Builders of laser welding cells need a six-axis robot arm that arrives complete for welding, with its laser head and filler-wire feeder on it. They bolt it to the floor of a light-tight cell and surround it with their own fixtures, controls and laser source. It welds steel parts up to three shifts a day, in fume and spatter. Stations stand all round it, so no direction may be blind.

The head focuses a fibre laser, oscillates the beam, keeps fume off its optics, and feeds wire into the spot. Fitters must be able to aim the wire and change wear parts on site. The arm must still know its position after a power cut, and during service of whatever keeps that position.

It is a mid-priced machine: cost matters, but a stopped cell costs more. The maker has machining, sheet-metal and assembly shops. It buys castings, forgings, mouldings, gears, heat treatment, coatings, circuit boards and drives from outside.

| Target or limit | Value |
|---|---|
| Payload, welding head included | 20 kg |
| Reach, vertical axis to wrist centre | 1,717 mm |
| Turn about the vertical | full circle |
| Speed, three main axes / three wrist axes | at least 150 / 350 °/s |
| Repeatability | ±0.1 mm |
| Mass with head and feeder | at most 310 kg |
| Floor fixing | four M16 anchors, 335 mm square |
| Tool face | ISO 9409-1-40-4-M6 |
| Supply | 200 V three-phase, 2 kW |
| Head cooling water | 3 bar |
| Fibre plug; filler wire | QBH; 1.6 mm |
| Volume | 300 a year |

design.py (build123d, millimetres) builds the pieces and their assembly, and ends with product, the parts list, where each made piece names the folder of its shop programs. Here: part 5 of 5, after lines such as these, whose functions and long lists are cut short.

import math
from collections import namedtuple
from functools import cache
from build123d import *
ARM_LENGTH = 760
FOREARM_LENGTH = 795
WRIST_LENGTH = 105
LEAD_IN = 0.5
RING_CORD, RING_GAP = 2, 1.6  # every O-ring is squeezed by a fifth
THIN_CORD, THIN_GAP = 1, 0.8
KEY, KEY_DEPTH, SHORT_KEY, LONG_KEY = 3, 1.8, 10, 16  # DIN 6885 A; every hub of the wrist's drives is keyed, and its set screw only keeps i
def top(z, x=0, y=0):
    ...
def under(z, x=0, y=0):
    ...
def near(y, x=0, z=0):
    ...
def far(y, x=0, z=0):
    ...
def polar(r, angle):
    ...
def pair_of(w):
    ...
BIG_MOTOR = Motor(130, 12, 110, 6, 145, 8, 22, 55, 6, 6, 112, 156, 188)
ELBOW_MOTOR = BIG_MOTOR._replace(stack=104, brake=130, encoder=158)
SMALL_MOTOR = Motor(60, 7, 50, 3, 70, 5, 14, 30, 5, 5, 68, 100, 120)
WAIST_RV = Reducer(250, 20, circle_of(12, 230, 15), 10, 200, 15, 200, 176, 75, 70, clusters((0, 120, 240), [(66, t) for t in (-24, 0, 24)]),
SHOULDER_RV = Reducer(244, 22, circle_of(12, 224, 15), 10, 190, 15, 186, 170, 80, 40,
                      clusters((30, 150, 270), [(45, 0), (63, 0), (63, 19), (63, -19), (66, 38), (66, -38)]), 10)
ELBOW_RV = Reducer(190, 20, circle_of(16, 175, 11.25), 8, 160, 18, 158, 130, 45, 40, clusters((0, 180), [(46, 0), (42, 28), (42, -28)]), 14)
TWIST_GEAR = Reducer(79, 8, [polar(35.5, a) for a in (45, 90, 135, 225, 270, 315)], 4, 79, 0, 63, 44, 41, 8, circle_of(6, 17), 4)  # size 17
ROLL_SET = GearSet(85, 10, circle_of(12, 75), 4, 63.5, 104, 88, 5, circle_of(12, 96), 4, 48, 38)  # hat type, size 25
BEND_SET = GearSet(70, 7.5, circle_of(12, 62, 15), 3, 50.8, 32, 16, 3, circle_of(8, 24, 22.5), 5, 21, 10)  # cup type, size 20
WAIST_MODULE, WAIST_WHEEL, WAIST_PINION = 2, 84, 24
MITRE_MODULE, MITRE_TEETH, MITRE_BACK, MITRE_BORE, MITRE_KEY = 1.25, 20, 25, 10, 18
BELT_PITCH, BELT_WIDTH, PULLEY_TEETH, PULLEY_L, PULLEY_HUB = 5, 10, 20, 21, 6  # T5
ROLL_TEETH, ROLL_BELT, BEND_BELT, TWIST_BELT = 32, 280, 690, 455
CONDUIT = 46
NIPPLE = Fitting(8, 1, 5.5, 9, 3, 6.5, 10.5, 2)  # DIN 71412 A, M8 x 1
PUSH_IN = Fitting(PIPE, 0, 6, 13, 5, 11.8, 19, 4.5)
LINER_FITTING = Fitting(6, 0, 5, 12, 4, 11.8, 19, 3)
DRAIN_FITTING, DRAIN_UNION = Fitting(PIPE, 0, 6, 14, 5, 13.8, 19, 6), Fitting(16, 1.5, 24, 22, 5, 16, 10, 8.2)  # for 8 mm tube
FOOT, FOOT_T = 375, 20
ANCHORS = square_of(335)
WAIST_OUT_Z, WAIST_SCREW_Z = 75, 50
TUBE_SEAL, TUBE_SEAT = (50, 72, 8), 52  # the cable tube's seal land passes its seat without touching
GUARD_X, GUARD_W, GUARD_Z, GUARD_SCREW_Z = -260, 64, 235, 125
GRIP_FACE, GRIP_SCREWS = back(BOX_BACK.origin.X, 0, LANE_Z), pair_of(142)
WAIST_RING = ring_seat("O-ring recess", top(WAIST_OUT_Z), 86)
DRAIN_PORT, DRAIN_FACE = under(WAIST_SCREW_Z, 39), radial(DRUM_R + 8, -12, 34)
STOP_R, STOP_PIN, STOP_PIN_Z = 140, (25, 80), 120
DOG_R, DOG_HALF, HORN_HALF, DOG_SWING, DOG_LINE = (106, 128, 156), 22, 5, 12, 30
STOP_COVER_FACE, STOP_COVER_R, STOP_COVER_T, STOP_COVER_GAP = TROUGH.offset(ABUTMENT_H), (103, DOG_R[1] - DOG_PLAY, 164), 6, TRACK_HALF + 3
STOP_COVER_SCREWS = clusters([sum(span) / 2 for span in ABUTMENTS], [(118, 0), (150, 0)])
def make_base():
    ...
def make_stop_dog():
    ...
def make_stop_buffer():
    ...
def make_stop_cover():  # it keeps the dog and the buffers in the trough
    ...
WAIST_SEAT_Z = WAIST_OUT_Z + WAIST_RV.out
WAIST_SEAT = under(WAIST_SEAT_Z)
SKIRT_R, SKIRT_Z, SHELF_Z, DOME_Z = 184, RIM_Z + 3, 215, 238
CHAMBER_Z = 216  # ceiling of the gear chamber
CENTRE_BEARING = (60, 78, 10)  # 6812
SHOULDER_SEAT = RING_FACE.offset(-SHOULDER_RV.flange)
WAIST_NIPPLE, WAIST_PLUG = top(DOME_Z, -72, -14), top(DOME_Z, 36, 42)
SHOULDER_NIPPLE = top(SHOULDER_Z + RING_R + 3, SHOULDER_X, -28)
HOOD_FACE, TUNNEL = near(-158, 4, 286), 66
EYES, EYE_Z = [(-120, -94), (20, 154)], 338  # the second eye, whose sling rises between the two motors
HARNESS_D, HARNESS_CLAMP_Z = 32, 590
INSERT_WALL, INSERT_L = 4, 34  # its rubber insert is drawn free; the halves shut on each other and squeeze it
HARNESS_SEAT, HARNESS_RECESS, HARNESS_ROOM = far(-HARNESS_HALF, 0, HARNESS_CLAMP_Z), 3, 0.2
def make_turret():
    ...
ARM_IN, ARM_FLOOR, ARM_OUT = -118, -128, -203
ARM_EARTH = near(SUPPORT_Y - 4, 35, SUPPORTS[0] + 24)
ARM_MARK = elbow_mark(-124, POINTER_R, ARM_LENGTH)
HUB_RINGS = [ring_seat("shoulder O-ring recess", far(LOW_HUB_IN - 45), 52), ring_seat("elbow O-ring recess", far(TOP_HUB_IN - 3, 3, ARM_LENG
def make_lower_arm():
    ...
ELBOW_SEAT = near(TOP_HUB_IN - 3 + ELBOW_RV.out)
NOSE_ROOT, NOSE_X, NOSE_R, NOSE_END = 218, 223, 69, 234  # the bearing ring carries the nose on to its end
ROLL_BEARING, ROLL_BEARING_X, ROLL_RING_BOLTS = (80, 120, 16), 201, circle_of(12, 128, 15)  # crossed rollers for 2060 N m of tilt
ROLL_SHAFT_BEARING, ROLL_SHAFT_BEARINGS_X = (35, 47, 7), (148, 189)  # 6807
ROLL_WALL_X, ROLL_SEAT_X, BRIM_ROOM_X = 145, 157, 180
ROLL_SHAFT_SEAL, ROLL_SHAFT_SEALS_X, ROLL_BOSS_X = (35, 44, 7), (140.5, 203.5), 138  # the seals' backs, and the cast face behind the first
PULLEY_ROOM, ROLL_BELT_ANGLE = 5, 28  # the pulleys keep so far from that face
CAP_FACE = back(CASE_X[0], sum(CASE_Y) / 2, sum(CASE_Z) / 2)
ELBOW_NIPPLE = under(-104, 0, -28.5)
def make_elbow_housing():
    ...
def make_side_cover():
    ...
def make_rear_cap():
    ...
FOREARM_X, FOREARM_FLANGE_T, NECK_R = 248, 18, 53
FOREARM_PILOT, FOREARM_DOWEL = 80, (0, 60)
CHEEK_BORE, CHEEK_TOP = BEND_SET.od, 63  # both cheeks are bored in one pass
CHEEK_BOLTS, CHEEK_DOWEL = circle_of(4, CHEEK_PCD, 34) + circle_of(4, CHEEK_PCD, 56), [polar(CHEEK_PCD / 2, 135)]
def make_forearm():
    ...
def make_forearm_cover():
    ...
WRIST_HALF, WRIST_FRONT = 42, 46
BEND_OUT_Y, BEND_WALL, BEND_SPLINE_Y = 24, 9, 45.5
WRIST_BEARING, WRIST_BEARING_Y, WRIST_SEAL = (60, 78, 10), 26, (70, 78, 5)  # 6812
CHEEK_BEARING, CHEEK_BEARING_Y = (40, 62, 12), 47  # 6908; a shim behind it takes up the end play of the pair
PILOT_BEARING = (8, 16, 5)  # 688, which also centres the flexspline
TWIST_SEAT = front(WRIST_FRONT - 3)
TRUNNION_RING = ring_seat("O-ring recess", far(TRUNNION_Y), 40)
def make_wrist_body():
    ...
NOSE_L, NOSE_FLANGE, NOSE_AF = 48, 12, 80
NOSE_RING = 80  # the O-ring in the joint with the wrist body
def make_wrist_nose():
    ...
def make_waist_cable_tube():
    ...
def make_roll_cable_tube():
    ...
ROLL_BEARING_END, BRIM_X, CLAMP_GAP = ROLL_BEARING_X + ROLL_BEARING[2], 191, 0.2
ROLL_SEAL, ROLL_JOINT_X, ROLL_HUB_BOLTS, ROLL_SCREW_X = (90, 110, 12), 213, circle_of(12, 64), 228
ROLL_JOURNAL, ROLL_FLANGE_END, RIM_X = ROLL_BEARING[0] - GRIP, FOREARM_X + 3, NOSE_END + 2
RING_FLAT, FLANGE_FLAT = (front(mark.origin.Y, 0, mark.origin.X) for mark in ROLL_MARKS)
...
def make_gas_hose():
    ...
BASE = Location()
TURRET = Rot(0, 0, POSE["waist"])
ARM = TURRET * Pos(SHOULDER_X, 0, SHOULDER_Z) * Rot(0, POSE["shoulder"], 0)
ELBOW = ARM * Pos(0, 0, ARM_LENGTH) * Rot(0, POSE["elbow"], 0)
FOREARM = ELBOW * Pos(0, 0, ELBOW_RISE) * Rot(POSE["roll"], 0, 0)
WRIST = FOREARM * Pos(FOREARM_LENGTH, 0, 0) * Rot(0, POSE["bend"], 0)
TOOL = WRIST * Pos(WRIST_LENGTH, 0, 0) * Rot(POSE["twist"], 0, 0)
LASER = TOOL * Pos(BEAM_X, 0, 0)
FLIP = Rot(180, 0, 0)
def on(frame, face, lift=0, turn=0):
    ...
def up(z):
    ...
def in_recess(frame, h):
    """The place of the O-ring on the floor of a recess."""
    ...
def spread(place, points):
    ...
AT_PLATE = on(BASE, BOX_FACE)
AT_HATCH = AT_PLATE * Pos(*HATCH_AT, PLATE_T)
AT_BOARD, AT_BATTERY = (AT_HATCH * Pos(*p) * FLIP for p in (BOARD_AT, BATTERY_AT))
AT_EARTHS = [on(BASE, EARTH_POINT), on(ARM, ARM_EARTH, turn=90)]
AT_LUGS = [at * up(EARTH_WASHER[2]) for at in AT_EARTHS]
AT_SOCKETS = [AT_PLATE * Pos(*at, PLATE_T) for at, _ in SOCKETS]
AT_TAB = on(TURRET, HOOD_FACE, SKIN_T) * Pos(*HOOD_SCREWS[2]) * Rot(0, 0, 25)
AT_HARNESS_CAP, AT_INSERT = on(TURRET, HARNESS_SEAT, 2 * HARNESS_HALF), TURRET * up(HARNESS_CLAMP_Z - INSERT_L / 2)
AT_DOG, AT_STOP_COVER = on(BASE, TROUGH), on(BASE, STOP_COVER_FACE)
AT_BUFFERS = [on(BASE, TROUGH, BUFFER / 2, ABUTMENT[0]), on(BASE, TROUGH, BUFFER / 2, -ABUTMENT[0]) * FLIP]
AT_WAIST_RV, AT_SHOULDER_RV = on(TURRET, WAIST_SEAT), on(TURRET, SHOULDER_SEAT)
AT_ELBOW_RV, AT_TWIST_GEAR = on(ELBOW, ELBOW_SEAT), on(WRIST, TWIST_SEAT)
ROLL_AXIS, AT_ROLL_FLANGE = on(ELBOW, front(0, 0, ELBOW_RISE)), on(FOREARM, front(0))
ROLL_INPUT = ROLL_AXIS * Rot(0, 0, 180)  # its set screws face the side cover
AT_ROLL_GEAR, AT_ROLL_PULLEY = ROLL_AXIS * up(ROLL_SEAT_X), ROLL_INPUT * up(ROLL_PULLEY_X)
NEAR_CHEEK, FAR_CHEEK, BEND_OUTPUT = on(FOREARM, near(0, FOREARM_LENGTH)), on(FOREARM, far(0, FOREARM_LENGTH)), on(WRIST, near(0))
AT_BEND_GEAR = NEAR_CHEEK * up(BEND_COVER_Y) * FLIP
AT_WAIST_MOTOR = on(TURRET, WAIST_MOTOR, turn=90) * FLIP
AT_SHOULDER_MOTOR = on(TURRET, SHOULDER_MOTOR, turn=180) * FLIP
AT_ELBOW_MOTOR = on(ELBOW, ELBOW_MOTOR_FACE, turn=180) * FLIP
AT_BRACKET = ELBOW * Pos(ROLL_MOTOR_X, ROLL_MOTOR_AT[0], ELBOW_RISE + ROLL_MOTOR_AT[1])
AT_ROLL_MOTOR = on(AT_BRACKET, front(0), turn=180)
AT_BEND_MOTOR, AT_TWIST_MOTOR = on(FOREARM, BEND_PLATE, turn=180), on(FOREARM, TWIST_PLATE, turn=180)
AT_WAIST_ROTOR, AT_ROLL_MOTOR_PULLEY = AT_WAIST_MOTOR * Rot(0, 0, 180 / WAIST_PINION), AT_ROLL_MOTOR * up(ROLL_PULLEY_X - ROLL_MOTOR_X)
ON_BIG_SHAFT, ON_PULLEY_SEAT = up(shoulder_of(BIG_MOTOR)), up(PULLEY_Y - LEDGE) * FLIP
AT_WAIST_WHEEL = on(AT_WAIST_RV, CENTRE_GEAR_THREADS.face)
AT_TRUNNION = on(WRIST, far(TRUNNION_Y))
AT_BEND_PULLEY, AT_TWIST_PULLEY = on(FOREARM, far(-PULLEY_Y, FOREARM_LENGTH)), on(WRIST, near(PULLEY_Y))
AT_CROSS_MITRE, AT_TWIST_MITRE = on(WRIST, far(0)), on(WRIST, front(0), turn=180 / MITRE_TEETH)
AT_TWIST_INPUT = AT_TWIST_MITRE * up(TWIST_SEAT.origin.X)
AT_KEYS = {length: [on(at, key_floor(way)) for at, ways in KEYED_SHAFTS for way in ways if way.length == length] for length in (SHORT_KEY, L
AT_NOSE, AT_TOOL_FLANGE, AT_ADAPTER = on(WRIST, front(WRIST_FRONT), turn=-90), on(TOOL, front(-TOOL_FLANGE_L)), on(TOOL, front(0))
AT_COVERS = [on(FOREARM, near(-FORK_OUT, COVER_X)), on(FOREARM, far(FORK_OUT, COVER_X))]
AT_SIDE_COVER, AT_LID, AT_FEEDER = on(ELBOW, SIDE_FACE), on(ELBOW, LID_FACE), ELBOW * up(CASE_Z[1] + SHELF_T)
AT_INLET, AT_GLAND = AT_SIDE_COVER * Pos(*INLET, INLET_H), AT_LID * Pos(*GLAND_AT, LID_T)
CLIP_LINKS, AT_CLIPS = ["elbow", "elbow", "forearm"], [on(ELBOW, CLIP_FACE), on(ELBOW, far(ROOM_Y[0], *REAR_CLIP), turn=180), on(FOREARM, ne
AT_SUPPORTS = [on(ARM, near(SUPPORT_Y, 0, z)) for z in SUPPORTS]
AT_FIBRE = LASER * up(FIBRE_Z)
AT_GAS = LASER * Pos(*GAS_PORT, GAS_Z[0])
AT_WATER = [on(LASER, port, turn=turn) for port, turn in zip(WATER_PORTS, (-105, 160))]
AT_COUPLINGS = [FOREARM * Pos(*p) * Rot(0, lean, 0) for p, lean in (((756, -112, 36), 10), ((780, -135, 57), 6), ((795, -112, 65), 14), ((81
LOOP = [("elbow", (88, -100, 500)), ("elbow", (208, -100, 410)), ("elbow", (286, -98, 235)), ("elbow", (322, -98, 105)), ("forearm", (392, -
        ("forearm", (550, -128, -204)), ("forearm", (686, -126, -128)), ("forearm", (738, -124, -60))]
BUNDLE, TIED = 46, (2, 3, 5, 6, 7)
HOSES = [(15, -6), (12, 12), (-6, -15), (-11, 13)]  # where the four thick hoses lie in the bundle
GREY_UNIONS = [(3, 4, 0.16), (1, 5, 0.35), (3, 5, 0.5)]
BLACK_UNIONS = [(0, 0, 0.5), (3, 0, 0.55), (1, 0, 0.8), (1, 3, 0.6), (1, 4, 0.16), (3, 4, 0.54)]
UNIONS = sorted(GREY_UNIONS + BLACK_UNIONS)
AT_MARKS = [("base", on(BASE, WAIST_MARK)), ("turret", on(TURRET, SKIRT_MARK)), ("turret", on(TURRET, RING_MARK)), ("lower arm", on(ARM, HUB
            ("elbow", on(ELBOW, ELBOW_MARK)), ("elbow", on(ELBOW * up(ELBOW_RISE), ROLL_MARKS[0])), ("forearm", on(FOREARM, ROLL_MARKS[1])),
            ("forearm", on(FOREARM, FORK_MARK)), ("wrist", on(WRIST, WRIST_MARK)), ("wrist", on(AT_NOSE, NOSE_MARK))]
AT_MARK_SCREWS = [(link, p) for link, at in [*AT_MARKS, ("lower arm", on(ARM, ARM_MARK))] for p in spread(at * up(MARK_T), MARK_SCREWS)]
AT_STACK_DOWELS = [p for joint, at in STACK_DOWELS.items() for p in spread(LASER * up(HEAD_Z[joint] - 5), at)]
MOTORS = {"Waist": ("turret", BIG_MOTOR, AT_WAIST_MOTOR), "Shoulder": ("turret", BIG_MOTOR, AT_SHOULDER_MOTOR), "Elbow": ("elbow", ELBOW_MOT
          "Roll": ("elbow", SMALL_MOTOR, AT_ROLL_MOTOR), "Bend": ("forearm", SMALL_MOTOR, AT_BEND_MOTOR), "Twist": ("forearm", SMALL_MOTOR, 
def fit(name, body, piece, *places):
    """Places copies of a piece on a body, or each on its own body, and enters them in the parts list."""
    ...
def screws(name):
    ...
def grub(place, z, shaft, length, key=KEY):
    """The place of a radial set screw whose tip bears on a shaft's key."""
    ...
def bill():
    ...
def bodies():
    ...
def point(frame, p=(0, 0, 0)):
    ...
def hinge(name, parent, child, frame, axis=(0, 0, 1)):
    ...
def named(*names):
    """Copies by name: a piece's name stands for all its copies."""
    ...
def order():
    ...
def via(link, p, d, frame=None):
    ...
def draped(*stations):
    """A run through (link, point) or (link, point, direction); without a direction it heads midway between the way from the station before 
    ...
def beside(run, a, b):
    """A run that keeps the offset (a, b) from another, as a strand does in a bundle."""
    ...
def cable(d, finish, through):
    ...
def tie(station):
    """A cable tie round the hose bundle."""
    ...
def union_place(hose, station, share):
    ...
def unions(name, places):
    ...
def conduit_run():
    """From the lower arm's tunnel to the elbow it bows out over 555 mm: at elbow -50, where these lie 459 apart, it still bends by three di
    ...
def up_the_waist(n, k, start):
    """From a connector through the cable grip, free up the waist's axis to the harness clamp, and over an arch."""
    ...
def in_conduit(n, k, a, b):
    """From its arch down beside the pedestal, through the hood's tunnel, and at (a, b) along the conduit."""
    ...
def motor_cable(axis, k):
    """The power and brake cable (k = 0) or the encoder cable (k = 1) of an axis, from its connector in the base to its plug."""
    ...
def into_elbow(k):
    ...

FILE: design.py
def cables():
    conduit, lower = conduit_run(), 7  # it comes in two lengths, each of which is held by a support in the lower arm
    out = [cable(CONDUIT, "#262524 rubber", length) for length in (conduit[:lower], conduit[lower:])]
    out += [cable(cable_d(n, k), ("black rubber", "grey plastic")[k], motor_cable(axis, k)) for n, axis in enumerate(MOTORS) for k in (0, 1)]
    earth, place, (x, y, z) = [via("base", (u, -48, -16), (0, 0, -1), AT_SOCKETS[0]) for u in (-10, 10)], polar(18.5, 22.5), ARM_EARTH.origin
    out += [cable(cable_d(6, 1), "#9db821 plastic", run) for run in (
        [earth[0], via("base", (-222, -22, 114), (1, 0.1, -0.1)), via("base", LUG_TIP, (-1, 0, 0), AT_LUGS[0])],
        up_the_waist(6, 1, earth[1]) + in_conduit(6, 1, *place)[:lower - len(conduit)]
        + [via("lower arm", (x - 22, y - 22, z + 24), (0, 0, 1)), via("lower arm", (x - 11, y - 13, z + 39), (1, 0.85, 0)),
           via("lower arm", LUG_TIP, (-1, 0, 0), AT_LUGS[1])])]
    out.append(cable(8, "white plastic", [via("base", (0, 0, DRAIN_FITTING.height), (0, 0, 1), on(BASE, DRAIN_PORT)), via("base", (64, -6, 6), (1, -0.25, 0)),
                                          via("base", (0, 0, -DRAIN_UNION.length), (0, 0, 1), on(BASE, DRAIN_FACE))]))
    board = AT_BOARD * up(SPACER_L + BOARD[2])
    for k, finish in enumerate(("red plastic", "black plastic")):
        out += [cable(1.5, finish, [via("base", (-22 + 2.5 * k, 0, 18), (0, 0, 1), AT_BATTERY), via("base", (BOARD_IN[0] + 2.5 * k, BOARD_IN[1], 0), (0, 0, -1), board)]),
                cable(1.5, finish, [via("base", (BOARD_OUT[0] + 2.5 * k, BOARD_OUT[1], 0), (0, 0, 1), board), via("base", (-206, 10, 126 + 3 * k), (0, -1, 0)),
                                    via("base", (10, -28 + 4 * k, -16), (0, 0, 1), AT_SOCKETS[1])]),  # its loop lets the hatch come out
                cable(26 - 8 * k, "#3b3b3b rubber", [via("base", (0, 0, HOOD_L), (0, 0, 1), AT_SOCKETS[k]), via("base", (-620, SOCKETS[k][0][0] - 30, 13), (-1, -0.3, 0))])]
    blue, black, clear = "#1170c0 plastic", "black rubber", "#e4e0cc plastic"
    loop = draped(*LOOP)
    out += [tie(loop[k]) for k in TIED] + [cable(2, "white plastic", draped(("elbow", (336, -117, 108)), ("elbow", (371, -117, 219))))]  # one tie keeps its tail
    rise, fall, water = (0, 0, 1), (0, 0, -1), FIBRE_Z + NIPPLE_Z
    for hose, at, offset, finish, tail in zip(range(4), AT_COUPLINGS, HOSES, (blue, clear, clear, blue), (
            [("forearm", (762, -85, 135)), ("forearm", (778, -20, 119)), ("tool", (-135, 10, 96)), ("tool", (-75, 35, 107)),
             ("tool", (-30, 42, 149), (1, -0.3, 0.2)), ("tool", (*WATER_NIPPLES[0], water), fall)],
            [("forearm", (770, -125, 150)), ("forearm", (738, -50, 150)), ("forearm", (775, 80, 85)), ("tool", (-120, 112, 0)), ("tool", (-70, 60, -78)),
             ("tool", (-99, 0, -112)), ("tool", (-97, -40, -163)),
             ("tool", (-62, -58, -193)), ("tool", (-24, -57, -196)), into_elbow(0)],
            [("forearm", (832, -104, 136), (1, 0.3, 0.1)), ("tool", (-60, -66, 92)), ("tool", (-44, -58, 40)), ("tool", (-52, -52, -34)), ("tool", (-56, -47, -110)),
             into_elbow(1)],
            [("forearm", (815, -120, 152)), ("forearm", (795, -60, 172)), ("tool", (-153, 0, 136)), ("tool", (-79, 25, 155)), ("tool", (-22, 34, 168), (1, 0, 0)),
             ("tool", (*WATER_NIPPLES[1], water), fall)])):
        run = [p for k, station in enumerate(beside(loop, *offset))
               for p in [station, *(via(station[0], (0, 0, z), rise, union_place(*u)) for u in UNIONS if u[:2] == (hose, k) for z, _ in pair_of(UNION_L))]]
        out += [cable(10, blue, run + [via("forearm", (0, 0, z), rise, at) for z in (0, 18)]),
                cable(6, finish, [via("forearm", (0, 0, z), rise, at) for z in (28, COUPLING_L)] + draped(*tail))]
    for d, finish, offset, tail in (
            (10, black, (1, -1), [("forearm", (779, -113, 80), rise), ("forearm", (790, -78, 146)), ("tool", (-129, -46, 136)), ("tool", (-50, -58, 130)),
                                 ("tool", (-12, SCANNER_Y, 80)), ("tool", (-8, SCANNER_Y, 20), fall)]),
            (6, black, (6, -16), [("forearm", (775, -102, 75), rise), ("forearm", (784, -62, 132)), ("tool", (-129, -24, 130)), ("tool", (-66, -10, 144)),
                                  ("tool", (-45, -2, 192)), ("tool", (-20, 0, 211), (1, 0, 0))]),
            (6, black, (-15, -9), [("forearm", (783, -102, 72), rise), ("forearm", (796, -70, 130)), ("tool", (-100, -32, 130)),
                                   ("tool", (-30, -30, 166), (1, -0.5, 0)), ("tool", (2, -55, 112)), ("tool", (8, SCANNER_Y, 20), fall)]),
            (6, blue, (-9, -3), [("forearm", (765, -100, 70), rise), ("forearm", (790, -40, 112)), ("forearm", (830, 60, 70)), ("tool", (-100, 72, -40)),
                                ("tool", (-20, 74, -170)), ("tool", (0, 78, -258), fall), ("tool", tuple(AIR_PORT.offset(PUSH_IN.height).origin), (0, -1, 0))]),
            (6, blue, (-18, -1), [("forearm", (790, -138, 5)), ("forearm", (832, -125, 33)), ("tool", (-78, -105, 18)), ("tool", (4, -90, 12), (1, 0, -0.1)),
                                  ("tool", (29, -65, 4), (0, 1, -0.2)),
                                 ("tool", (4, -40, -3), (-1, 0, -0.1)), ("tool", (-41, -44, -50), fall), ("tool", (-37, -60, -135), fall),
                                  ("tool", (*GAS_PORT, GAS_Z[1] + PUSH_IN.height), fall)])):
        out.append(cable(d, finish, beside(loop, *offset) + draped(*tail)))
    out.append(cable(10, "#dcae2a plastic", [via("tool", (0, 0, FIBRE_TIP), (0, 0, 1), AT_FIBRE), via("tool", (-14, 0, FIBRE_TIP + 150), (-0.2, 0, 1), AT_FIBRE)]))
    out.append(cable(12, "#e2502a plastic", [via("elbow", (0, 0, 62), (0, 0, 1), on(AT_FEEDER, INLET_PLUG))] + draped(
        ("elbow", (-200, -60, 270), (0.1, -0.1, -1)), ("elbow", (-146, -110, -60)), ("lower arm", (-120, -165, 380)), ("base", (-120, -135, 400)),
        ("base", (-240, -185, 130)), ("base", (-480, -260, 6), (-1, -0.4, 0)))))
    out.append(cable(7, black, [via("elbow", (0, 0, 0), (0, 0, 1), on(AT_FEEDER, WIRE_INLET))] + draped(
        ("elbow", (-310, -20, 185)), ("elbow", (-410, -20, -20)), ("elbow", (-420, -20, -240)))))
    out.append(cable(6, "#1d6b52 plastic", [via("elbow", (0, 0, LINER_TIP), (0, 0, 1), on(on(AT_FEEDER, OUTLET), LINER_AXIS))] + draped(
        ("forearm", (617, 62, 94), (1, 0.25, -0.2)), ("forearm", (740, 114, 50)), ("tool", (-90, 100, -70)), ("tool", (-30, 56, -230)),
        ("tool", (*GUIDE_AT, GUIDE_Z[1] + LINER_FITTING.height), fall))))
    return out


if __name__ == "__main__":
    assembly = Compound(children=[
        *fit("Base", "base", make_base(), BASE),  # Base
        *fit("Anchor stud", "base", make_anchor_stud(), *spread(up(ANCHOR_L), ANCHORS)),  # Anchor stud
        *fit("Anchor washer", "base", make_ring(17, 30, 3), *spread(up(FOOT_T), ANCHORS)),  # Anchor washer
        *fit("Anchor nut", "base", make_anchor_nut(), *spread(up(FOOT_T + 3), ANCHORS)),  # Anchor nut
        *fit("Connector plate", "base", make_connector_plate(), AT_PLATE),  # Connector plate
        *fit("Power socket", "base", make_connector_socket(SOCKETS[0][1]), AT_SOCKETS[0]),  # Power socket
        *fit("Power hood", "base", make_connector_hood(SOCKETS[0][1]), AT_SOCKETS[0]),  # Power hood
        *fit("Connector socket", "base", make_connector_socket(SOCKETS[1][1]), AT_SOCKETS[1]),  # Connector socket
        *fit("Connector hood", "base", make_connector_hood(SOCKETS[1][1]), AT_SOCKETS[1]),  # Connector hood
        *fit("Battery hatch", "base", make_battery_hatch(), AT_HATCH),  # Battery hatch
        *fit("Board spacer", "base", make_spacer(), *spread(AT_BOARD, BOARD_SCREWS)),  # Board spacer
        *fit("Battery board", "base", make_battery_board(), AT_BOARD * up(SPACER_L)),  # Battery board
        *fit("Battery pack", "base", make_battery_pack(), AT_BATTERY),  # Battery pack
        *fit("Cable grip", "base", make_cable_grip(), on(BASE, GRIP_FACE)),  # Cable grip
        *fit("Earth washer", ["base", "lower arm"], make_ring(*EARTH_WASHER), *AT_EARTHS),  # Earth washer
        *fit("Earth lug", ["base", "lower arm"], make_earth_lug(), *AT_LUGS),  # Earth lug
        *fit("Drain fitting", "base", make_fitting(DRAIN_FITTING), on(BASE, DRAIN_PORT)),  # Drain fitting
        *fit("Drain union", "base", make_drain_union(), on(BASE, DRAIN_FACE)),  # Drain union
        *fit("Stop buffer", "base", make_stop_buffer(), *AT_BUFFERS),  # Stop buffer
        *fit("Stop cover", "base", make_stop_cover(), AT_STOP_COVER),  # Stop cover
        *fit("Stop cover screw", "base", make_countersunk_screw(), *spread(AT_STOP_COVER * up(STOP_COVER_T), STOP_COVER_SCREWS)),  # Stop cover screw
        *fit("Stop dog", "stop dog", make_stop_dog(), AT_DOG),  # Stop dog
        *fit("Stop pin", "turret", make_ring(0, *STOP_PIN, outer=LEAD_IN), TURRET * Pos(STOP_R, 0, STOP_PIN_Z)),  # Stop pin
        *fit("Waist carrier O-ring", "base", make_o_ring(WAIST_RING.d - 2 * RING_CORD), in_recess(BASE, WAIST_RING)),  # Waist carrier O-ring
        *fit("Guard", "base", make_guard(), Pos(GUARD_X, 0, GUARD_Z)),  # Guard
        *fit("Waist cable tube", "base", make_waist_cable_tube(), up(WAIST_SCREW_Z)),  # Waist cable tube
        *fit("Waist reducer carrier", "base", make_rv_carrier(WAIST_RV), on(BASE, WAIST_SEAT)),  # Waist reducer carrier
        *fit("Waist reducer case", "turret", make_rv_case(WAIST_RV), AT_WAIST_RV),  # Waist reducer case
        *fit("Waist reducer centre gear", "waist input", make_rv_centre_gear(), AT_WAIST_RV),  # Waist reducer centre gear
        *fit("Waist O-ring", "turret", make_o_ring(ring_on(WAIST_RV)), AT_WAIST_RV * up(-WAIST_RV.pilot_h / 2)),  # Waist O-ring
        *fit("Waist wheel", "waist input", make_gear(WAIST_WHEEL_GEAR), AT_WAIST_WHEEL),  # Waist wheel
        *fit("Centre bearing inner ring", "waist input", make_inner_ring(*CENTRE_BEARING), TURRET * up(CHAMBER_Z)),  # Centre bearing inner ring
        *fit("Centre bearing outer ring", "turret", make_outer_ring(*CENTRE_BEARING), TURRET * up(CHAMBER_Z)),  # Centre bearing outer ring
        *fit("Turret", "turret", make_turret(), TURRET),  # Turret

        *fit("Tube seal", "turret", make_lip_seal(*TUBE_SEAL), on(TURRET, under(DOME_Z - LEAD_IN))),  # Tube seal
        *fit("Waist motor stator", "turret", make_motor_stator(BIG_MOTOR), AT_WAIST_MOTOR),  # Waist motor stator
        *fit("Waist motor brake", "turret", make_motor_brake(BIG_MOTOR), AT_WAIST_MOTOR),  # Waist motor brake
        *fit("Waist motor encoder", "turret", make_motor_encoder(BIG_MOTOR), AT_WAIST_MOTOR),  # Waist motor encoder
        *fit("Waist motor rotor", "waist rotor", make_motor_rotor(BIG_MOTOR), AT_WAIST_ROTOR),  # Waist motor rotor
        *fit("Waist pinion", "waist rotor", make_gear(WAIST_PINION_GEAR), AT_WAIST_ROTOR * ON_BIG_SHAFT),  # Waist pinion
        *fit("Pinion washer", "waist rotor", make_pinion_washer(), AT_WAIST_ROTOR * ON_BIG_SHAFT * up(WAIST_PINION_GEAR.z1)),  # Pinion washer
        *fit("Eye bolt", "turret", make_eye_bolt(), *(TURRET * Pos(*p, EYE_Z) * Rot(0, 0, 90 * k) for k, p in enumerate(EYES))),  # Eye bolt
        *fit("Cable plate", "turret", make_cable_plate(), on(TURRET, HOOD_FACE)),  # Cable plate
        *fit("Cable tab", "turret", make_cable_tab(), AT_TAB),  # Cable tab
        *fit("Conduit grommet", "turret", make_conduit_grommet(), on(TURRET, HOOD_FACE)),  # Conduit grommet
        *fit("Harness clamp base", "turret", make_harness_clamp_half(), on(TURRET, HARNESS_SEAT)),  # Harness clamp base
        *fit("Harness clamp insert", "turret", make_ring(HARNESS_D, HARNESS_D + 2 * INSERT_WALL, INSERT_L), AT_INSERT),  # Harness clamp insert
        *fit("Harness clamp cap", "turret", make_harness_clamp_half(), AT_HARNESS_CAP * FLIP),  # Harness clamp cap
        *fit("Shoulder reducer case", "turret", make_rv_case(SHOULDER_RV), AT_SHOULDER_RV),  # Shoulder reducer case
        *fit("Shoulder reducer carrier", "lower arm", make_rv_carrier(SHOULDER_RV), on(ARM, near(SHOULDER_SEAT.origin.Y))),  # Shoulder reducer carrier
        *fit("Shoulder reducer input gear", "shoulder rotor", make_rv_input_gear(), AT_SHOULDER_MOTOR * ON_BIG_SHAFT),  # Shoulder reducer input gear
        *fit("Shoulder O-ring", "turret", make_o_ring(ring_on(SHOULDER_RV)), AT_SHOULDER_RV * up(-SHOULDER_RV.pilot_h / 2)),  # Shoulder O-ring
        *fit("Shoulder motor stator", "turret", make_motor_stator(BIG_MOTOR), AT_SHOULDER_MOTOR),  # Shoulder motor stator
        *fit("Shoulder motor brake", "turret", make_motor_brake(BIG_MOTOR), AT_SHOULDER_MOTOR),  # Shoulder motor brake
        *fit("Shoulder motor encoder", "turret", make_motor_encoder(BIG_MOTOR), AT_SHOULDER_MOTOR),  # Shoulder motor encoder
        *fit("Shoulder motor rotor", "shoulder rotor", make_motor_rotor(BIG_MOTOR), AT_SHOULDER_MOTOR),  # Shoulder motor rotor
        *fit("Lower arm", "lower arm", make_lower_arm(), ARM),  # Lower arm
        *fit("Hub O-ring", "lower arm", make_o_ring(HUB_RINGS[0].d - 2 * RING_CORD), *(in_recess(ARM, h) for h in HUB_RINGS)),  # Hub O-ring
        *fit("Conduit support", "lower arm", make_conduit_support(), *AT_SUPPORTS),  # Conduit support
        *fit("Harness cover", "lower arm", make_harness_cover(), on(ARM, near(ARM_OUT))),  # Harness cover
        *fit("Elbow pointer", "lower arm", make_elbow_pointer(), on(ARM, ARM_MARK)),  # Elbow pointer
        *fit("Elbow reducer carrier", "lower arm", make_rv_carrier(ELBOW_RV), on(ARM, near(ELBOW_SEAT.origin.Y, 0, ARM_LENGTH))),  # Elbow reducer carrier
        *fit("Elbow reducer case", "elbow", make_rv_case(ELBOW_RV), AT_ELBOW_RV),  # Elbow reducer case
        *fit("Elbow reducer input gear", "elbow rotor", make_rv_input_gear(), AT_ELBOW_MOTOR * ON_BIG_SHAFT),  # Elbow reducer input gear
        *fit("Elbow O-ring", "elbow", make_o_ring(ring_on(ELBOW_RV)), AT_ELBOW_RV * up(-ELBOW_RV.pilot_h / 2)),  # Elbow O-ring
        *fit("Elbow motor stator", "elbow", make_motor_stator(ELBOW_MOTOR), AT_ELBOW_MOTOR),  # Elbow motor stator
        *fit("Elbow motor brake", "elbow", make_motor_brake(ELBOW_MOTOR), AT_ELBOW_MOTOR),  # Elbow motor brake
        *fit("Elbow motor encoder", "elbow", make_motor_encoder(ELBOW_MOTOR), AT_ELBOW_MOTOR),  # Elbow motor encoder
        *fit("Elbow motor rotor", "elbow rotor", make_motor_rotor(ELBOW_MOTOR), AT_ELBOW_MOTOR),  # Elbow motor rotor
        *fit("Motor O-ring", ["turret", "turret", "elbow"], make_o_ring(ring_on(BIG_MOTOR)), *(at * up(BIG_MOTOR.pilot_h / 2) for at in (AT_WAIST_MOTOR, AT_SHOULDER_MOTOR, AT_ELBOW_MOTOR))),  # Motor O-ring
        *fit("Elbow housing", "elbow", make_elbow_housing(), ELBOW),  # Elbow housing
        *fit("Grease nipple", ["turret", "turret", "elbow"], make_fitting(NIPPLE), on(TURRET, WAIST_NIPPLE), on(TURRET, SHOULDER_NIPPLE), on(ELBOW, ELBOW_NIPPLE)),  # Grease nipple
        *fit("Side cover", "elbow", make_side_cover(), AT_SIDE_COVER),  # Side cover
        *fit("Conduit flange", "elbow", make_conduit_flange(), AT_INLET),  # Conduit flange
        *fit("Conduit keeper", "elbow", make_ring(CONDUIT, KEEPER_D, KEEPER_T), AT_INLET),  # Conduit keeper
        *fit("Rear cap", "elbow", make_rear_cap(), on(ELBOW, CAP_FACE)),  # Rear cap
        *fit("Motor lid", "elbow", make_motor_lid(), AT_LID),  # Motor lid
        *fit("Cable gland", "elbow", make_cable_gland(), AT_GLAND),  # Cable gland
        *fit("Cable clip", CLIP_LINKS, make_cable_clip(), *AT_CLIPS),  # Cable clip
        *fit("Roll motor bracket", "elbow", make_roll_motor_bracket(), AT_BRACKET),  # Roll motor bracket
        *fit("Roll motor stator", "elbow", make_motor_stator(SMALL_MOTOR), AT_ROLL_MOTOR),  # Roll motor stator
        *fit("Roll motor brake", "elbow", make_motor_brake(SMALL_MOTOR), AT_ROLL_MOTOR),  # Roll motor brake
        *fit("Roll motor encoder", "elbow", make_motor_encoder(SMALL_MOTOR), AT_ROLL_MOTOR),  # Roll motor encoder
        *fit("Roll motor rotor", "roll rotor", make_motor_rotor(SMALL_MOTOR), AT_ROLL_MOTOR),  # Roll motor rotor
        *fit("Roll motor pulley", "roll rotor", make_pulley(SMALL_MOTOR.shaft, SMALL_MOTOR.key, ROLL_TEETH, flanged=False), AT_ROLL_MOTOR_PULLEY),  # Roll motor pulley
        *fit("Roll belt", "elbow", make_belt(ROLL_BELT, ROLL_TEETH), AT_ROLL_PULLEY * up(BELT_MIDDLE) * Rot(0, 0, ROLL_BELT_ANGLE)),  # Roll belt
        *fit("Roll pulley", "roll input", make_pulley(ROLL_PULLEY_BORE, KEY, ROLL_TEETH), AT_ROLL_PULLEY),  # Roll pulley
        *fit("Roll pulley set screw", "roll input", make_set_screw(6, 3), grub(AT_ROLL_PULLEY, PULLEY_HUB / 2, ROLL_PULLEY_BORE, 6)),  # Roll pulley set screw
        *fit("Roll shaft", "roll input", make_round(ROLL_SHAFT_ROUND, keyways=ROLL_SHAFT_KEYS), ROLL_INPUT),  # Roll shaft
        *fit("Roll shaft seal", ["elbow", "forearm"], make_lip_seal(*ROLL_SHAFT_SEAL), ROLL_AXIS * up(ROLL_SHAFT_SEALS_X[0]), on(AT_ROLL_FLANGE, under(ROLL_SHAFT_SEALS_X[1]))),  # Roll shaft seal
        *fit("Roll shaft bearing inner ring", "roll input", make_inner_ring(*ROLL_SHAFT_BEARING), *(ROLL_AXIS * up(x) for x in ROLL_SHAFT_BEARINGS_X)),  # Roll shaft bearing inner ring
        *fit("Roll shaft bearing outer ring", "elbow", make_outer_ring(*ROLL_SHAFT_BEARING), *(ROLL_AXIS * up(x) for x in ROLL_SHAFT_BEARINGS_X)),  # Roll shaft bearing outer ring
        *fit("Roll circular spline", "elbow", make_circular_spline(ROLL_SET), AT_ROLL_GEAR),  # Roll circular spline
        *fit("Roll wave generator", "roll input", make_wave_cam(ROLL_SET), ROLL_INPUT * up(ROLL_SEAT_X)),  # Roll wave generator
        *fit("Roll flexspline", "forearm", make_flexspline(ROLL_SET, BRIM_X - ROLL_SEAT_X), AT_ROLL_FLANGE * up(ROLL_SEAT_X)),  # Roll flexspline
        *fit("Roll hub", "forearm", make_round(ROLL_HUB_ROUND, ROLL_HUB_HOLES), AT_ROLL_FLANGE),  # Roll hub
        *fit("Roll bearing inner ring", "forearm", make_inner_ring(*ROLL_BEARING), ROLL_AXIS * up(ROLL_BEARING_X)),  # Roll bearing inner ring
        *fit("Roll bearing outer ring", "elbow", make_outer_ring(*ROLL_BEARING), ROLL_AXIS * up(ROLL_BEARING_X)),  # Roll bearing outer ring
        *fit("Roll bearing ring", "elbow", make_round(ROLL_RING_ROUND, ROLL_RING_HOLES, mark_flat(RING_FLAT)), ROLL_AXIS),  # Roll bearing ring
        *fit("Roll O-ring", "elbow", make_o_ring(ROLL_GROOVE[0]), ROLL_AXIS * up(sum(ROLL_GROOVE[1:]) / 2)),  # Roll O-ring
        *fit("Roll seal", "elbow", make_lip_seal(*ROLL_SEAL), on(ROLL_AXIS, under(NOSE_END - 0.5))),  # Roll seal
        *fit("Feeder plate", "elbow", make_feeder_plate(), AT_FEEDER * up(-SHELF_T)),  # Feeder plate
        *fit("Feeder case", "elbow", make_feeder_case(), AT_FEEDER),  # Feeder case
        *fit("Feeder door", "elbow", make_feeder_door(), AT_FEEDER),  # Feeder door
        *fit("Feeder drive", "elbow", make_feeder_drive(), AT_FEEDER),  # Feeder drive
        *fit("Liner plug", "elbow", make_liner_plug(), on(AT_FEEDER, OUTLET)),  # Liner plug
        *fit("Liner sleeve", "elbow", make_liner_sleeve(), on(AT_FEEDER, OUTLET)),  # Liner sleeve
        *fit("Feeder screw", "elbow", make_countersunk_screw(), *spread(on(AT_FEEDER, under(-SHELF_T)), FEEDER_THREADS.at)),  # Feeder screw
        *fit("Roll flange", "forearm", make_round(ROLL_FLANGE_ROUND, ROLL_FLANGE_HOLES, mark_flat(FLANGE_FLAT)), AT_ROLL_FLANGE),  # Roll flange
        *fit("Forearm dowel", "forearm", make_ring(0, 6, 16), AT_ROLL_FLANGE * Pos(*FOREARM_DOWEL, FOREARM_X - 8)),  # Forearm dowel
        *fit("Roll cable tube", "forearm", make_roll_cable_tube(), on(AT_ROLL_FLANGE, under(ROLL_FLANGE_END + 0.4))),  # Roll cable tube
        *fit("Forearm", "forearm", make_forearm(), FOREARM),  # Forearm
        *fit("Forearm cover", "forearm", make_forearm_cover(), *AT_COVERS),  # Forearm cover
        *fit("Motor plate", "forearm", make_motor_plate(), AT_BEND_MOTOR, AT_TWIST_MOTOR),  # Motor plate
        *fit("Bend motor stator", "forearm", make_motor_stator(SMALL_MOTOR), AT_BEND_MOTOR),  # Bend motor stator
        *fit("Bend motor brake", "forearm", make_motor_brake(SMALL_MOTOR), AT_BEND_MOTOR),  # Bend motor brake
        *fit("Bend motor encoder", "forearm", make_motor_encoder(SMALL_MOTOR), AT_BEND_MOTOR),  # Bend motor encoder
        *fit("Bend motor rotor", "bend rotor", make_motor_rotor(SMALL_MOTOR), AT_BEND_MOTOR),  # Bend motor rotor
        *fit("Twist motor stator", "forearm", make_motor_stator(SMALL_MOTOR), AT_TWIST_MOTOR),  # Twist motor stator
        *fit("Twist motor brake", "forearm", make_motor_brake(SMALL_MOTOR), AT_TWIST_MOTOR),  # Twist motor brake
        *fit("Twist motor encoder", "forearm", make_motor_encoder(SMALL_MOTOR), AT_TWIST_MOTOR),  # Twist motor encoder
        *fit("Twist motor rotor", "twist rotor", make_motor_rotor(SMALL_MOTOR), AT_TWIST_MOTOR),  # Twist motor rotor
        *fit("Motor pulley", ["bend rotor", "twist rotor"], make_pulley(SMALL_MOTOR.shaft, SMALL_MOTOR.key), AT_BEND_MOTOR * ON_PULLEY_SEAT, AT_TWIST_MOTOR * ON_PULLEY_SEAT),  # Motor pulley
        *fit("Key set screw", ["bend rotor", "twist rotor", "roll rotor"], make_set_screw(5, 3), *(grub(at, PULLEY_HUB / 2, SMALL_MOTOR.shaft, 5, SMALL_MOTOR.key) for at in (AT_BEND_MOTOR * ON_PULLEY_SEAT, AT_TWIST_MOTOR * ON_PULLEY_SEAT, AT_ROLL_MOTOR_PULLEY))),  # Key set screw
        *fit("Wrist pulley", ["bend input", "cross shaft"], make_pulley(WRIST_PULLEY_BORE, KEY), AT_BEND_PULLEY, AT_TWIST_PULLEY),  # Wrist pulley
        *fit("Pulley set screw", ["bend input", "cross shaft"], make_set_screw(8, 3), *(grub(at, PULLEY_HUB / 2, WRIST_PULLEY_BORE, 8) for at in (AT_BEND_PULLEY, AT_TWIST_PULLEY))),  # Pulley set screw
        *fit("Pulley key", ["bend input", "cross shaft", "roll input"], make_key(LONG_KEY), *AT_KEYS[LONG_KEY]),  # Pulley key
        *fit("Gear key", ["bend input", "cross shaft", "roll input", "twist input"], make_key(SHORT_KEY), *AT_KEYS[SHORT_KEY]),  # Gear key
        *fit("Bend belt", "forearm", make_belt(BEND_BELT), on(FOREARM, near(-BELT_Y, FOREARM_LENGTH))),  # Bend belt
        *fit("Twist belt", "forearm", make_belt(TWIST_BELT), on(FOREARM, far(BELT_Y, FOREARM_LENGTH))),  # Twist belt
        *fit("Bend circular spline", "forearm", make_circular_spline(BEND_SET, BEND_SLEEVE_ROUND.bore[0][0]), AT_BEND_GEAR),  # Bend circular spline
        *fit("Bend wave generator", "bend input", make_wave_cam(BEND_SET), AT_BEND_GEAR),  # Bend wave generator
        *fit("Cam set screw", ["roll input", "bend input"], make_set_screw(5), grub(ROLL_INPUT, ROLL_CAM_SCREW_X, ROLL_SET.bore, 5), grub(NEAR_CHEEK, BEND_CAM_SCREW_Y, BEND_SET.bore, 5)),  # Cam set screw
        *fit("Bend flexspline", "wrist", make_flexspline(BEND_SET, BEND_COVER_Y - BEND_OUT_Y), on(BEND_OUTPUT, under(BEND_COVER_Y))),  # Bend flexspline
        *fit("Bend shaft", "bend input", make_round(BEND_SHAFT_ROUND, keyways=BEND_SHAFT_KEYS), NEAR_CHEEK),  # Bend shaft
        *fit("Pilot bearing inner ring", "bend input", make_inner_ring(*PILOT_BEARING), NEAR_CHEEK * up(PILOT_BEARING_Y)),  # Pilot bearing inner ring
        *fit("Pilot bearing outer ring", "wrist", make_outer_ring(*PILOT_BEARING), NEAR_CHEEK * up(PILOT_BEARING_Y)),  # Pilot bearing outer ring
        *fit("Bend sleeve", "forearm", make_round(BEND_SLEEVE_ROUND, BEND_SLEEVE_HOLES), NEAR_CHEEK),  # Bend sleeve
        *fit("Bend cover", "forearm", make_cheek_piece(BEND_COVER_ROUND, BEND_COVER_HOLES), NEAR_CHEEK),  # Bend cover
        *fit("Bend dowel", "forearm", make_ring(0, 5, 14), *spread(NEAR_CHEEK * up(CHEEK_TOP - 14), CHEEK_DOWEL)),  # Bend dowel
        *fit("Spline O-ring", "forearm", make_o_ring(SPLINE_PILOT, THIN_CORD), NEAR_CHEEK * up(BEND_SPLINE_Y - SPLINE_GLAND + THIN_CORD / 2), NEAR_CHEEK * up(BEND_COVER_Y + THIN_GAP / 2)),  # Spline O-ring
        *fit("Bend bearing inner ring", "bend input", make_inner_ring(*BEND_BEARING), NEAR_CHEEK * up(BEND_BEARING_Y)),  # Bend bearing inner ring
        *fit("Bend bearing outer ring", "forearm", make_outer_ring(*BEND_BEARING), NEAR_CHEEK * up(BEND_BEARING_Y)),  # Bend bearing outer ring
        *fit("Bend seal", "forearm", make_lip_seal(*BEND_SEAL), on(NEAR_CHEEK, under(BEND_SEAL_Y))),  # Bend seal
        *fit("Wrist bearing inner ring", "forearm", make_inner_ring(*WRIST_BEARING), NEAR_CHEEK * up(WRIST_BEARING_Y)),  # Wrist bearing inner ring
        *fit("Wrist bearing outer ring", "wrist", make_outer_ring(*WRIST_BEARING), NEAR_CHEEK * up(WRIST_BEARING_Y)),  # Wrist bearing outer ring
        *fit("Wrist body", "wrist", make_wrist_body(), WRIST),  # Wrist body
        *fit("Wrist seal", "wrist", make_lip_seal(*WRIST_SEAL), on(BEND_OUTPUT, under(WRIST_HALF))),  # Wrist seal
        *fit("Trunnion", "wrist", make_round(TRUNNION_ROUND, TRUNNION_HOLES), AT_TRUNNION),  # Trunnion
        *fit("Trunnion O-ring", "wrist", make_o_ring(TRUNNION_RING.d - 2 * RING_CORD), in_recess(WRIST, TRUNNION_RING)),  # Trunnion O-ring
        *fit("Cheek bearing inner ring", "wrist", make_inner_ring(*CHEEK_BEARING), on(WRIST, far(CHEEK_BEARING_Y))),  # Cheek bearing inner ring
        *fit("Cheek bearing outer ring", "forearm", make_outer_ring(*CHEEK_BEARING), on(WRIST, far(CHEEK_BEARING_Y))),  # Cheek bearing outer ring
        *fit("Cheek shim", "forearm", make_ring(*CHEEK_SHIM), FAR_CHEEK * up(CHEEK_SHIM_Y)),  # Cheek shim
        *fit("Cheek cap", "forearm", make_cheek_piece(CHEEK_CAP_ROUND, [CHEEK_SCREW_HOLES]), FAR_CHEEK),  # Cheek cap

        *fit("Cross shaft", "cross shaft", make_round(CROSS_SHAFT_ROUND, keyways=CROSS_SHAFT_KEYS), AT_TRUNNION),  # Cross shaft
        *fit("Mitre bearing inner ring", "cross shaft", make_inner_ring(*MITRE_BEARING), AT_TRUNNION * up(MITRE_BEARING_Z)),  # Mitre bearing inner ring
        *fit("Mitre bearing outer ring", "wrist", make_outer_ring(*MITRE_BEARING), AT_TRUNNION * up(MITRE_BEARING_Z)),  # Mitre bearing outer ring
        *fit("Shaft seal", "wrist", make_lip_seal(*SHAFT_SEAL), on(AT_TRUNNION, under(SHAFT_SEAL_Z))),  # Shaft seal
        *fit("Shaft bearing inner ring", "cross shaft", make_inner_ring(*SHAFT_BEARING), AT_TRUNNION * up(SHAFT_BEARING_Z)),  # Shaft bearing inner ring
        *fit("Shaft bearing outer ring", "wrist", make_outer_ring(*SHAFT_BEARING), AT_TRUNNION * up(SHAFT_BEARING_Z)),  # Shaft bearing outer ring
        *fit("Shaft circlip", ["cross shaft", "bend input"], make_circlip(*SHAFT_CLIP), AT_TRUNNION * up(SHAFT_BEARING_Z + SHAFT_BEARING[2]), NEAR_CHEEK * up(BEND_CAM_Y - SHAFT_CLIP[2])),  # Shaft circlip
        *fit("Mitre gear", ["cross shaft", "twist input"], make_mitre_gear(), AT_CROSS_MITRE, AT_TWIST_MITRE),  # Mitre gear
        *fit("Mitre set screw", ["cross shaft", "twist input"], make_set_screw(5), *(grub(at, MITRE_SCREW.face.origin.Z, MITRE_BORE, 5) for at in (AT_CROSS_MITRE, AT_TWIST_MITRE))),  # Mitre set screw
        *fit("Twist reducer housing", "wrist", make_wave_housing(TWIST_GEAR), AT_TWIST_GEAR),  # Twist reducer housing
        *fit("Twist wave generator", "twist input", make_wave_generator(TWIST_GEAR, -32, -18, TWIST_KEY), AT_TWIST_INPUT),  # Twist wave generator
        *fit("Twist flexspline", "tool", make_wave_output(TWIST_GEAR), on(TOOL, TWIST_SEAT, -WRIST_LENGTH)),  # Twist flexspline
        *fit("Wrist nose", "wrist", make_wrist_nose(), AT_NOSE),  # Wrist nose
        *fit("Nose O-ring", "wrist", make_o_ring(NOSE_RING, THIN_CORD), AT_NOSE * up(THIN_GAP / 2)),  # Nose O-ring
        *fit("Flange seal", "wrist", make_lip_seal(50, 72, 8), on(AT_NOSE, under(NOSE_L - 0.5))),  # Flange seal
        *fit("Tool flange", "tool", make_tool_flange(), AT_TOOL_FLANGE),  # Tool flange
        *fit("Twist dowel", "tool", make_ring(0, 4, 10), *spread(AT_TOOL_FLANGE * up(-2), TWIST_DOWELS)),  # Twist dowel
        *fit("Tool dowel", "tool", make_ring(0, 6, 12), *spread(AT_ADAPTER * up(-6), TOOL_DOWEL)),  # Tool dowel
        *fit("Head adapter", "tool", make_head_adapter(), AT_ADAPTER),  # Head adapter
        *fit("Head dowel", "tool", make_ring(0, 6, 16), *spread(AT_ADAPTER * up(ADAPTER_H - 8), HEAD_DOWELS)),  # Head dowel
        *fit("Stack dowel", "tool", make_ring(0, 4, 10), *AT_STACK_DOWELS),  # Stack dowel
        *fit("Collimator block", "tool", make_notched_block(COLLIMATOR_BLOCK, COLLIMATOR_NOTCHES, NOTCH_DEPTH), LASER),  # Collimator block
        *fit("Scanner block", "tool", make_notched_block(SCANNER_BLOCK, SCANNER_NOTCHES, SCANNER_NOTCH_DEPTH), LASER),  # Scanner block
        *fit("Focus block", "tool", make_focus_block(), LASER),  # Focus block
        *fit("Nozzle block", "tool", make_notched_block(NOZZLE_BLOCK, NOTCHES, NOTCH_DEPTH), LASER),  # Nozzle block
        *fit("Air knife", "tool", make_air_knife(), LASER),  # Air knife
        *fit("Air jet", "tool", make_air_jet(), on(LASER, JET_FACE)),  # Air jet
        *fit("Nozzle", "tool", make_nozzle(), LASER),  # Nozzle
        *fit("Scanner mount", "tool", make_scanner_mount(), LASER),  # Scanner mount
        *fit("Scanner motor", "tool", make_scanner_motor(), LASER),  # Scanner motor
        *fit("Scanner cap", "tool", make_scanner_cap(), LASER),  # Scanner cap
        *fit("Window drawer", "tool", make_window_drawer(), LASER),  # Window drawer
        *fit("Drawer O-ring", "tool", make_o_ring(DRAWER_RING), *(on(LASER, groove, RING_GAP / 2) for groove in DRAWER_GROOVES)),  # Drawer O-ring
        *fit("Nozzle holder", "tool", make_nozzle_holder(), LASER),  # Nozzle holder
        *fit("Gas block", "tool", make_block(GAS_BLOCK), LASER),  # Gas block
        *fit("Nozzle set screw", "tool", make_set_screw(16), on(LASER, NOZZLE_SET_SCREW, 6)),  # Nozzle set screw
        *fit("Guide arm", "tool", make_guide_arm(), LASER),  # Guide arm
        *fit("Guide washer", "tool", make_ring(*GUIDE_WASHER), *spread(on(LASER, GUIDE_FACE, GUIDE_ARM_T), GUIDE_BOLTS)),  # Guide washer
        *fit("Side jack screw", "tool", make_set_screw(16), on(LASER, SIDE_JACK, 16 + SIDE_JACK.origin.X - GUIDE_CORNERS[1][0])),  # Side jack screw
        *fit("Guide block", "tool", make_guide_block(), LASER),  # Guide block
        *fit("Wire guide", "tool", make_wire_guide(), LASER * Rot(0, 0, GUIDE_CLOCK)),  # Wire guide
        *fit("Guide set screw", "tool", make_set_screw(6), on(LASER * Rot(0, 0, GUIDE_CLOCK), GUIDE_FLAT_FACE, 6)),  # Guide set screw
        *fit("Liner fitting", "tool", make_fitting(LINER_FITTING), LASER * Pos(*GUIDE_AT, GUIDE_Z[1])),  # Liner fitting
        *fit("Lens O-ring", "tool", make_o_ring(LENS_RING), *(in_recess(LASER, block.holes[0]) for block in (COLLIMATOR_BLOCK, FOCUS_BLOCK))),  # Lens O-ring
        *fit("Collimating lens", "tool", make_lens_cell(), on(LASER, top(HEAD_Z["scanner"]))),  # Collimating lens
        *fit("Focus lens", "tool", make_lens_cell(), on(LASER, under(HEAD_Z["focus"]))),  # Focus lens
        *fit("Focus shim", "tool", make_ring(*FOCUS_SHIM), LASER * up(HEAD_Z["collimator"])),  # Focus shim
        *fit("Fibre socket", "tool", make_fibre_socket(), AT_FIBRE),  # Fibre socket
        *fit("Fibre lock ring", "tool", make_fibre_lock_ring(), AT_FIBRE),  # Fibre lock ring
        *fit("Fibre boot", "tool", make_fibre_boot(), AT_FIBRE),  # Fibre boot
        *fit("Fibre plug", "tool", make_fibre_plug(), AT_FIBRE),  # Fibre plug
        *fit("Gas nipple", "tool", make_gas_nipple(), AT_GAS),  # Gas nipple
        *fit("Gas hose", "tool", make_gas_hose(), AT_GAS),  # Gas hose
        *fit("Gas nozzle", "tool", make_gas_nozzle(), AT_GAS),  # Gas nozzle
        *fit("Hose coupling", "forearm", make_hose_coupling(), *AT_COUPLINGS),  # Hose coupling
        *unions("Hose union", GREY_UNIONS),  # Hose union
        *unions("Black hose union", BLACK_UNIONS),  # Black hose union
        *fit("Push-in fitting", "tool", make_fitting(PUSH_IN), LASER * Pos(*GAS_PORT, GAS_Z[1]), on(LASER, AIR_PORT)),  # Push-in fitting
        *fit("Water elbow", "tool", make_push_in_elbow(), *AT_WATER),  # Water elbow
        *fit("Water plug", "tool", make_water_plug(), on(LASER, WATER_PLUG)),  # Water plug
        *fit("Zero mark", [link for link, _ in AT_MARKS], make_zero_mark(), *(at for _, at in AT_MARKS)),  # Zero mark
        *fit("Zero mark screw", [link for link, _ in AT_MARK_SCREWS], make_button_screw(), *(at for _, at in AT_MARK_SCREWS)),  # Zero mark screw
        *screws("Waist carrier screw"),  # Waist carrier screw
        *screws("Buffer screw"),  # Buffer screw
        *screws("Connector plate screw"),  # Connector plate screw
        *screws("Cable grip screw"),  # Cable grip screw
        *screws("Earth screw"),  # Earth screw
        *screws("Connector screw"),  # Connector screw
        *screws("Hatch screw"),  # Hatch screw
        *screws("Board screw"),  # Board screw
        *screws("Battery screw"),  # Battery screw
        *screws("Guard screw"),  # Guard screw
        *screws("Waist case screw"),  # Waist case screw
        *screws("Waist wheel screw"),  # Waist wheel screw
        *screws("Waist pinion screw"),  # Waist pinion screw
        *screws("Waist grease plug"),  # Waist grease plug
        *screws("Shoulder case screw"),  # Shoulder case screw
        *screws("Shoulder input screw"),  # Shoulder input screw
        *screws("Cable plate screw"),  # Cable plate screw
        *screws("Harness clamp screw"),  # Harness clamp screw
        *screws("Shoulder hub screw"),  # Shoulder hub screw
        *screws("Elbow hub screw"),  # Elbow hub screw
        *screws("Hub grease plug"),  # Hub grease plug
        *screws("Harness cover screw"),  # Harness cover screw
        *screws("Support screw"),  # Support screw
        *screws("Elbow case screw"),  # Elbow case screw
        *screws("Elbow input screw"),  # Elbow input screw
        *screws("Roll case screw"),  # Roll case screw
        *screws("Roll output screw"),  # Roll output screw
        *screws("Bearing ring screw"),  # Bearing ring screw
        *screws("Roll grease plug"),  # Roll grease plug
        *screws("Cable clip screw"),  # Cable clip screw
        *screws("Gland screw"),  # Gland screw
        *screws("Gauge cap screw"),  # Gauge cap screw
        *screws("Bracket screw"),  # Bracket screw
        *screws("Lid screw"),  # Lid screw
        *screws("Side cover screw"),  # Side cover screw
        *screws("Conduit flange screw"),  # Conduit flange screw
        *screws("Rear cap screw"),  # Rear cap screw
        *screws("Feeder plate screw"),  # Feeder plate screw
        *screws("Roll flange screw"),  # Roll flange screw
        *screws("Forearm screw"),  # Forearm screw
        *screws("Bend case screw"),  # Bend case screw
        *screws("Bend spline screw"),  # Bend spline screw
        *screws("Cheek screw"),  # Cheek screw
        *screws("Bend inlet plug"),  # Bend inlet plug
        *screws("Bend plate screw"),  # Bend plate screw
        *screws("Twist plate screw"),  # Twist plate screw
        *screws("Forearm cover screw"),  # Forearm cover screw
        *screws("Bend output screw"),  # Bend output screw
        *screws("Trunnion screw"),  # Trunnion screw
        *screws("Twist case screw"),  # Twist case screw
        *screws("Nose screw"),  # Nose screw
        *screws("Wrist grease plug"),  # Wrist grease plug
        *screws("Tool flange screw"),  # Tool flange screw
        *screws("Adapter screw"),  # Adapter screw
        *screws("Head screw"),  # Head screw
        *screws("Collimator screw"),  # Collimator screw
        *screws("Focus block screw"),  # Focus block screw
        *screws("Nozzle block screw"),  # Nozzle block screw
        *screws("Air knife screw"),  # Air knife screw
        *screws("Holder screw"),  # Holder screw
        *screws("Fibre socket screw"),  # Fibre socket screw
        *screws("Scanner screw"),  # Scanner screw
        *screws("Drawer screw"),  # Drawer screw
        *screws("Air jet screw"),  # Air jet screw
        *screws("Guide arm screw"),  # Guide arm screw
        *screws("Guide block screw"),  # Guide block screw
        *screws("Lift jack screw"),  # Lift jack screw
        *screws("Gas block screw"),  # Gas block screw
        *screws("Waist motor screw"),  # Waist motor screw
        *screws("Shoulder motor screw"),  # Shoulder motor screw
        *screws("Elbow motor screw"),  # Elbow motor screw
        *screws("Roll motor screw"),  # Roll motor screw
        *screws("Bend motor screw"),  # Bend motor screw
        *screws("Twist motor screw"),  # Twist motor screw
    ])

    product = {
        "name": "Six-axis laser welding robot arm",
        "yearly": 300,
        "pieces": bill(),
        "bodies": bodies(),
        "joins": [*([f"{piece}-1", f"{seat}-1", "press"] for piece, seat in (
                      ("Waist cable tube", "Base"), ("Stop pin", "Turret"), ("Tube seal", "Turret"), ("Roll seal", "Roll bearing ring"),
                      ("Shaft seal", "Trunnion"), ("Flange seal", "Wrist nose"), ("Centre bearing inner ring", "Waist reducer centre gear"),
                      ("Roll shaft bearing inner ring", "Roll shaft"), ("Wrist bearing outer ring", "Wrist body"), ("Pilot bearing outer ring", "Wrist body"),
                      ("Cheek bearing inner ring", "Trunnion"), ("Mitre bearing inner ring", "Cross shaft"), ("Shaft bearing inner ring", "Cross shaft"),
                      ("Bend bearing inner ring", "Bend shaft"), ("Bend seal", "Bend cover"), ("Wrist seal", "Wrist body"), ("Roll shaft seal", "Elbow housing"),
                      ("Tool dowel", "Tool flange"), ("Forearm dowel", "Roll flange"), ("Bend dowel", "Forearm"), ("Head dowel", "Head adapter"))),
                  ["Roll shaft bearing inner ring-2", "Roll shaft-1", "press"], ["Roll shaft seal-2", "Roll hub-1", "press"], ["Head dowel-2", "Head adapter-1", "press"],
                  ["Wrist bearing inner ring-1", "Bend sleeve-1", "glue"], ["Conduit grommet-1", "Cable plate-1", "snap"]],
        "joints": [
            hinge("waist", "base", "turret", up(WAIST_SEAT_Z)),
            hinge("shoulder", "turret", "lower arm", AT_SHOULDER_RV, (0, 0, -1)),
            hinge("elbow", "lower arm", "elbow", AT_ELBOW_RV, (0, 0, -1)),
            hinge("roll", "elbow", "forearm", AT_ROLL_GEAR),
            hinge("bend", "forearm", "wrist", WRIST, (0, 1, 0)),
            hinge("twist", "wrist", "tool", AT_TOOL_FLANGE),
            hinge("waist input", "turret", "waist input", AT_WAIST_WHEEL),
            hinge("roll input", "elbow", "roll input", AT_ROLL_GEAR),
            hinge("bend input", "forearm", "bend input", AT_BEND_GEAR),
            hinge("twist input", "wrist", "twist input", AT_TWIST_GEAR),
            hinge("cross shaft", "wrist", "cross shaft", AT_TRUNNION),
            hinge("stop dog", "base", "stop dog", AT_DOG) | {"range": [-DOG_SWING, DOG_SWING], "holds_by": "load"},
            *[hinge(f"{axis.lower()} rotor", link, f"{axis.lower()} rotor", at, (0, 0, 1 if axis in ("Roll", "Twist") else -1))
              for axis, (link, _, at) in MOTORS.items()],
        ],
        "followers": [{"joint": "stop dog", "between": ["Stop dog-1", "Stop pin-1"], "pushed": True}],
        "stops": [{"joint": "stop dog", "at": at, "between": ["Stop dog-1", f"Stop buffer-{k}"]} for k, at in ((1, DOG_SWING), (2, -DOG_SWING))],
        "couples": [
            {"follows": "waist input", "drive": "waist", "ratio": -36.75, "between": ["Waist reducer centre gear-1", "Waist reducer carrier-1"], "unit": True},
            {"follows": "waist rotor", "drive": "waist input", "ratio": -WAIST_WHEEL / WAIST_PINION, "between": ["Waist pinion-1", "Waist wheel-1"]},
            {"follows": "shoulder rotor", "drive": "shoulder", "ratio": 161, "between": ["Shoulder reducer input gear-1", "Shoulder reducer carrier-1"], "unit": True},
            {"follows": "elbow rotor", "drive": "elbow", "ratio": -121, "between": ["Elbow reducer input gear-1", "Elbow reducer carrier-1"], "unit": True},
            {"follows": "roll input", "drive": "roll", "ratio": -80, "between": ["Roll wave generator-1", "Roll flexspline-1"], "unit": True},
            {"follows": "roll rotor", "drive": "roll input", "between": ["Roll motor pulley-1", "Roll pulley-1"], "belt": "Roll belt-1"},
            {"follows": "bend input", "drive": "bend", "ratio": -80, "between": ["Bend wave generator-1", "Bend flexspline-1"], "unit": True},
            {"follows": "bend rotor", "drive": "bend input", "between": ["Motor pulley-1", "Wrist pulley-1"], "belt": "Bend belt-1"},
            {"follows": "twist input", "drive": "twist", "ratio": -50, "between": ["Twist wave generator-1", "Twist flexspline-1"], "unit": True},
            {"follows": "cross shaft", "drive": "twist input", "ratio": -1, "between": ["Mitre gear-1", "Mitre gear-2"]},
            {"follows": "twist rotor", "drive": "cross shaft", "between": ["Motor pulley-2", "Wrist pulley-2"], "belt": "Twist belt-1"},
        ],
        # Each rating is the reducer's; motor torque times ratio lies above it. The head is part of the 20 kg payload.
        "drives": [{"joint": axis.lower(), "by": [f"{axis} motor stator-1", f"{axis} motor rotor-1"], "rated": rated, "peak": peak, "speed": speed, "brake": True, **more}
                   for axis, rated, peak, speed, more in (("Waist", 980, 2450, 197, {}), ("Shoulder", 1078, 2695, 175, {}), ("Elbow", 412, 1029, 187, {}),
                                                          ("Roll", 63, 137, 400, {}), ("Bend", 44, 96, 400, {}), ("Twist", 21, 44, 600, {"with": "bend"}))],
        "tools": [{"on": "Tool flange-1", "at": point(TOOL), "payload_kg": 20}],
        # Supply rails, all from the control cabinet through the two connectors in the base:
        #   200 V three-phase from six servo amplifiers: waist and shoulder 12 A (36 A peak) on 1.5 mm2 and elbow 7 A (17 A) on 1 mm2, through the 40 A poles;
        #     roll, bend and twist 2.5 A (8 A) on 0.5 mm2, through the 16 A poles
        #   24 V, 3 A from the brake board: two cores in each motor's black power cable release its brake; a further core earths its frame
        #   5 V, 1 A from the amplifiers: each motor's grey encoder cable carries it, with the serial pair and the backup line
        #   3.6 V, under 1 mA from the battery pack, through the battery board to the backup line at the encoder connector
        #   Earth: green-yellow leads from the power connector's frame to bare spot faces in the base and the lower arm; the motors' frames earth the other links
        # The motor, encoder and earth cables through the waist and the roll axis are PUR robot cable, rated for 360 degrees of torsion a metre each way;
        # they are greased below the harness clamp, and between the elbow's rear clip and the forearm's.
        # Each rail is fused at its source, the battery on its board. The robot works in a light-tight cell: the cabinet's two-channel stop circuit
        # takes the door switch and the stop buttons, cuts the amplifiers and the brake rail, and inhibits the laser.
        # The laser cabinet feeds the yellow fibre, the scanner's two black cables (24 V, 2 A, and its encoder), the water, gas and air hoses, and the feeder's orange cable (50 V, 2 A).
        # Filler wire comes from its drum through the black hose, and leaves the feeder through the green liner. Lines that run on to cabinets, boom and drum are cut short
        "cables": cables(),
        "order": order(),
        "show": [
            {"move": {"waist": 40, "shoulder": -25, "elbow": -5, "roll": 35, "bend": 30, "twist": -40}, "seconds": 1.3},
            {"move": {"waist": 12, "shoulder": 4, "elbow": -5, "roll": 0, "bend": 1, "twist": 0}, "seconds": 1.2},
            {"move": {"waist": -12, "twist": 8}, "seconds": 2, "steady": True},
            {"move": {"waist": -70, "shoulder": -30, "elbow": 10, "roll": -35, "bend": 20, "twist": 40}, "seconds": 1.1},
            {"move": {"waist": 110, "shoulder": -20, "elbow": -15, "roll": 0, "bend": 35, "twist": 0}, "seconds": 1.6},
            {"move": {"waist": 0, "shoulder": 0, "elbow": 0, "bend": 0}, "seconds": 1.3},
        ],
        "stands": False,
        "mounted": named("Base", "Anchor stud"),
        "spec": {"grams": 279000, "volts": 200, "watts": 2000,
                 "flows": [{"of": "water", "bar": 3, "bore": 3, **{end: point(on(LASER, port, -2)) for end, port in zip(("in", "out"), WATER_PORTS)}}],
                 "mates": [["Tool flange-1", "PCD 40"], ["Base-1", "holes 335"]]},  # 268 kg arm, with an estimated 6 kg head and 5 kg feeder
    }
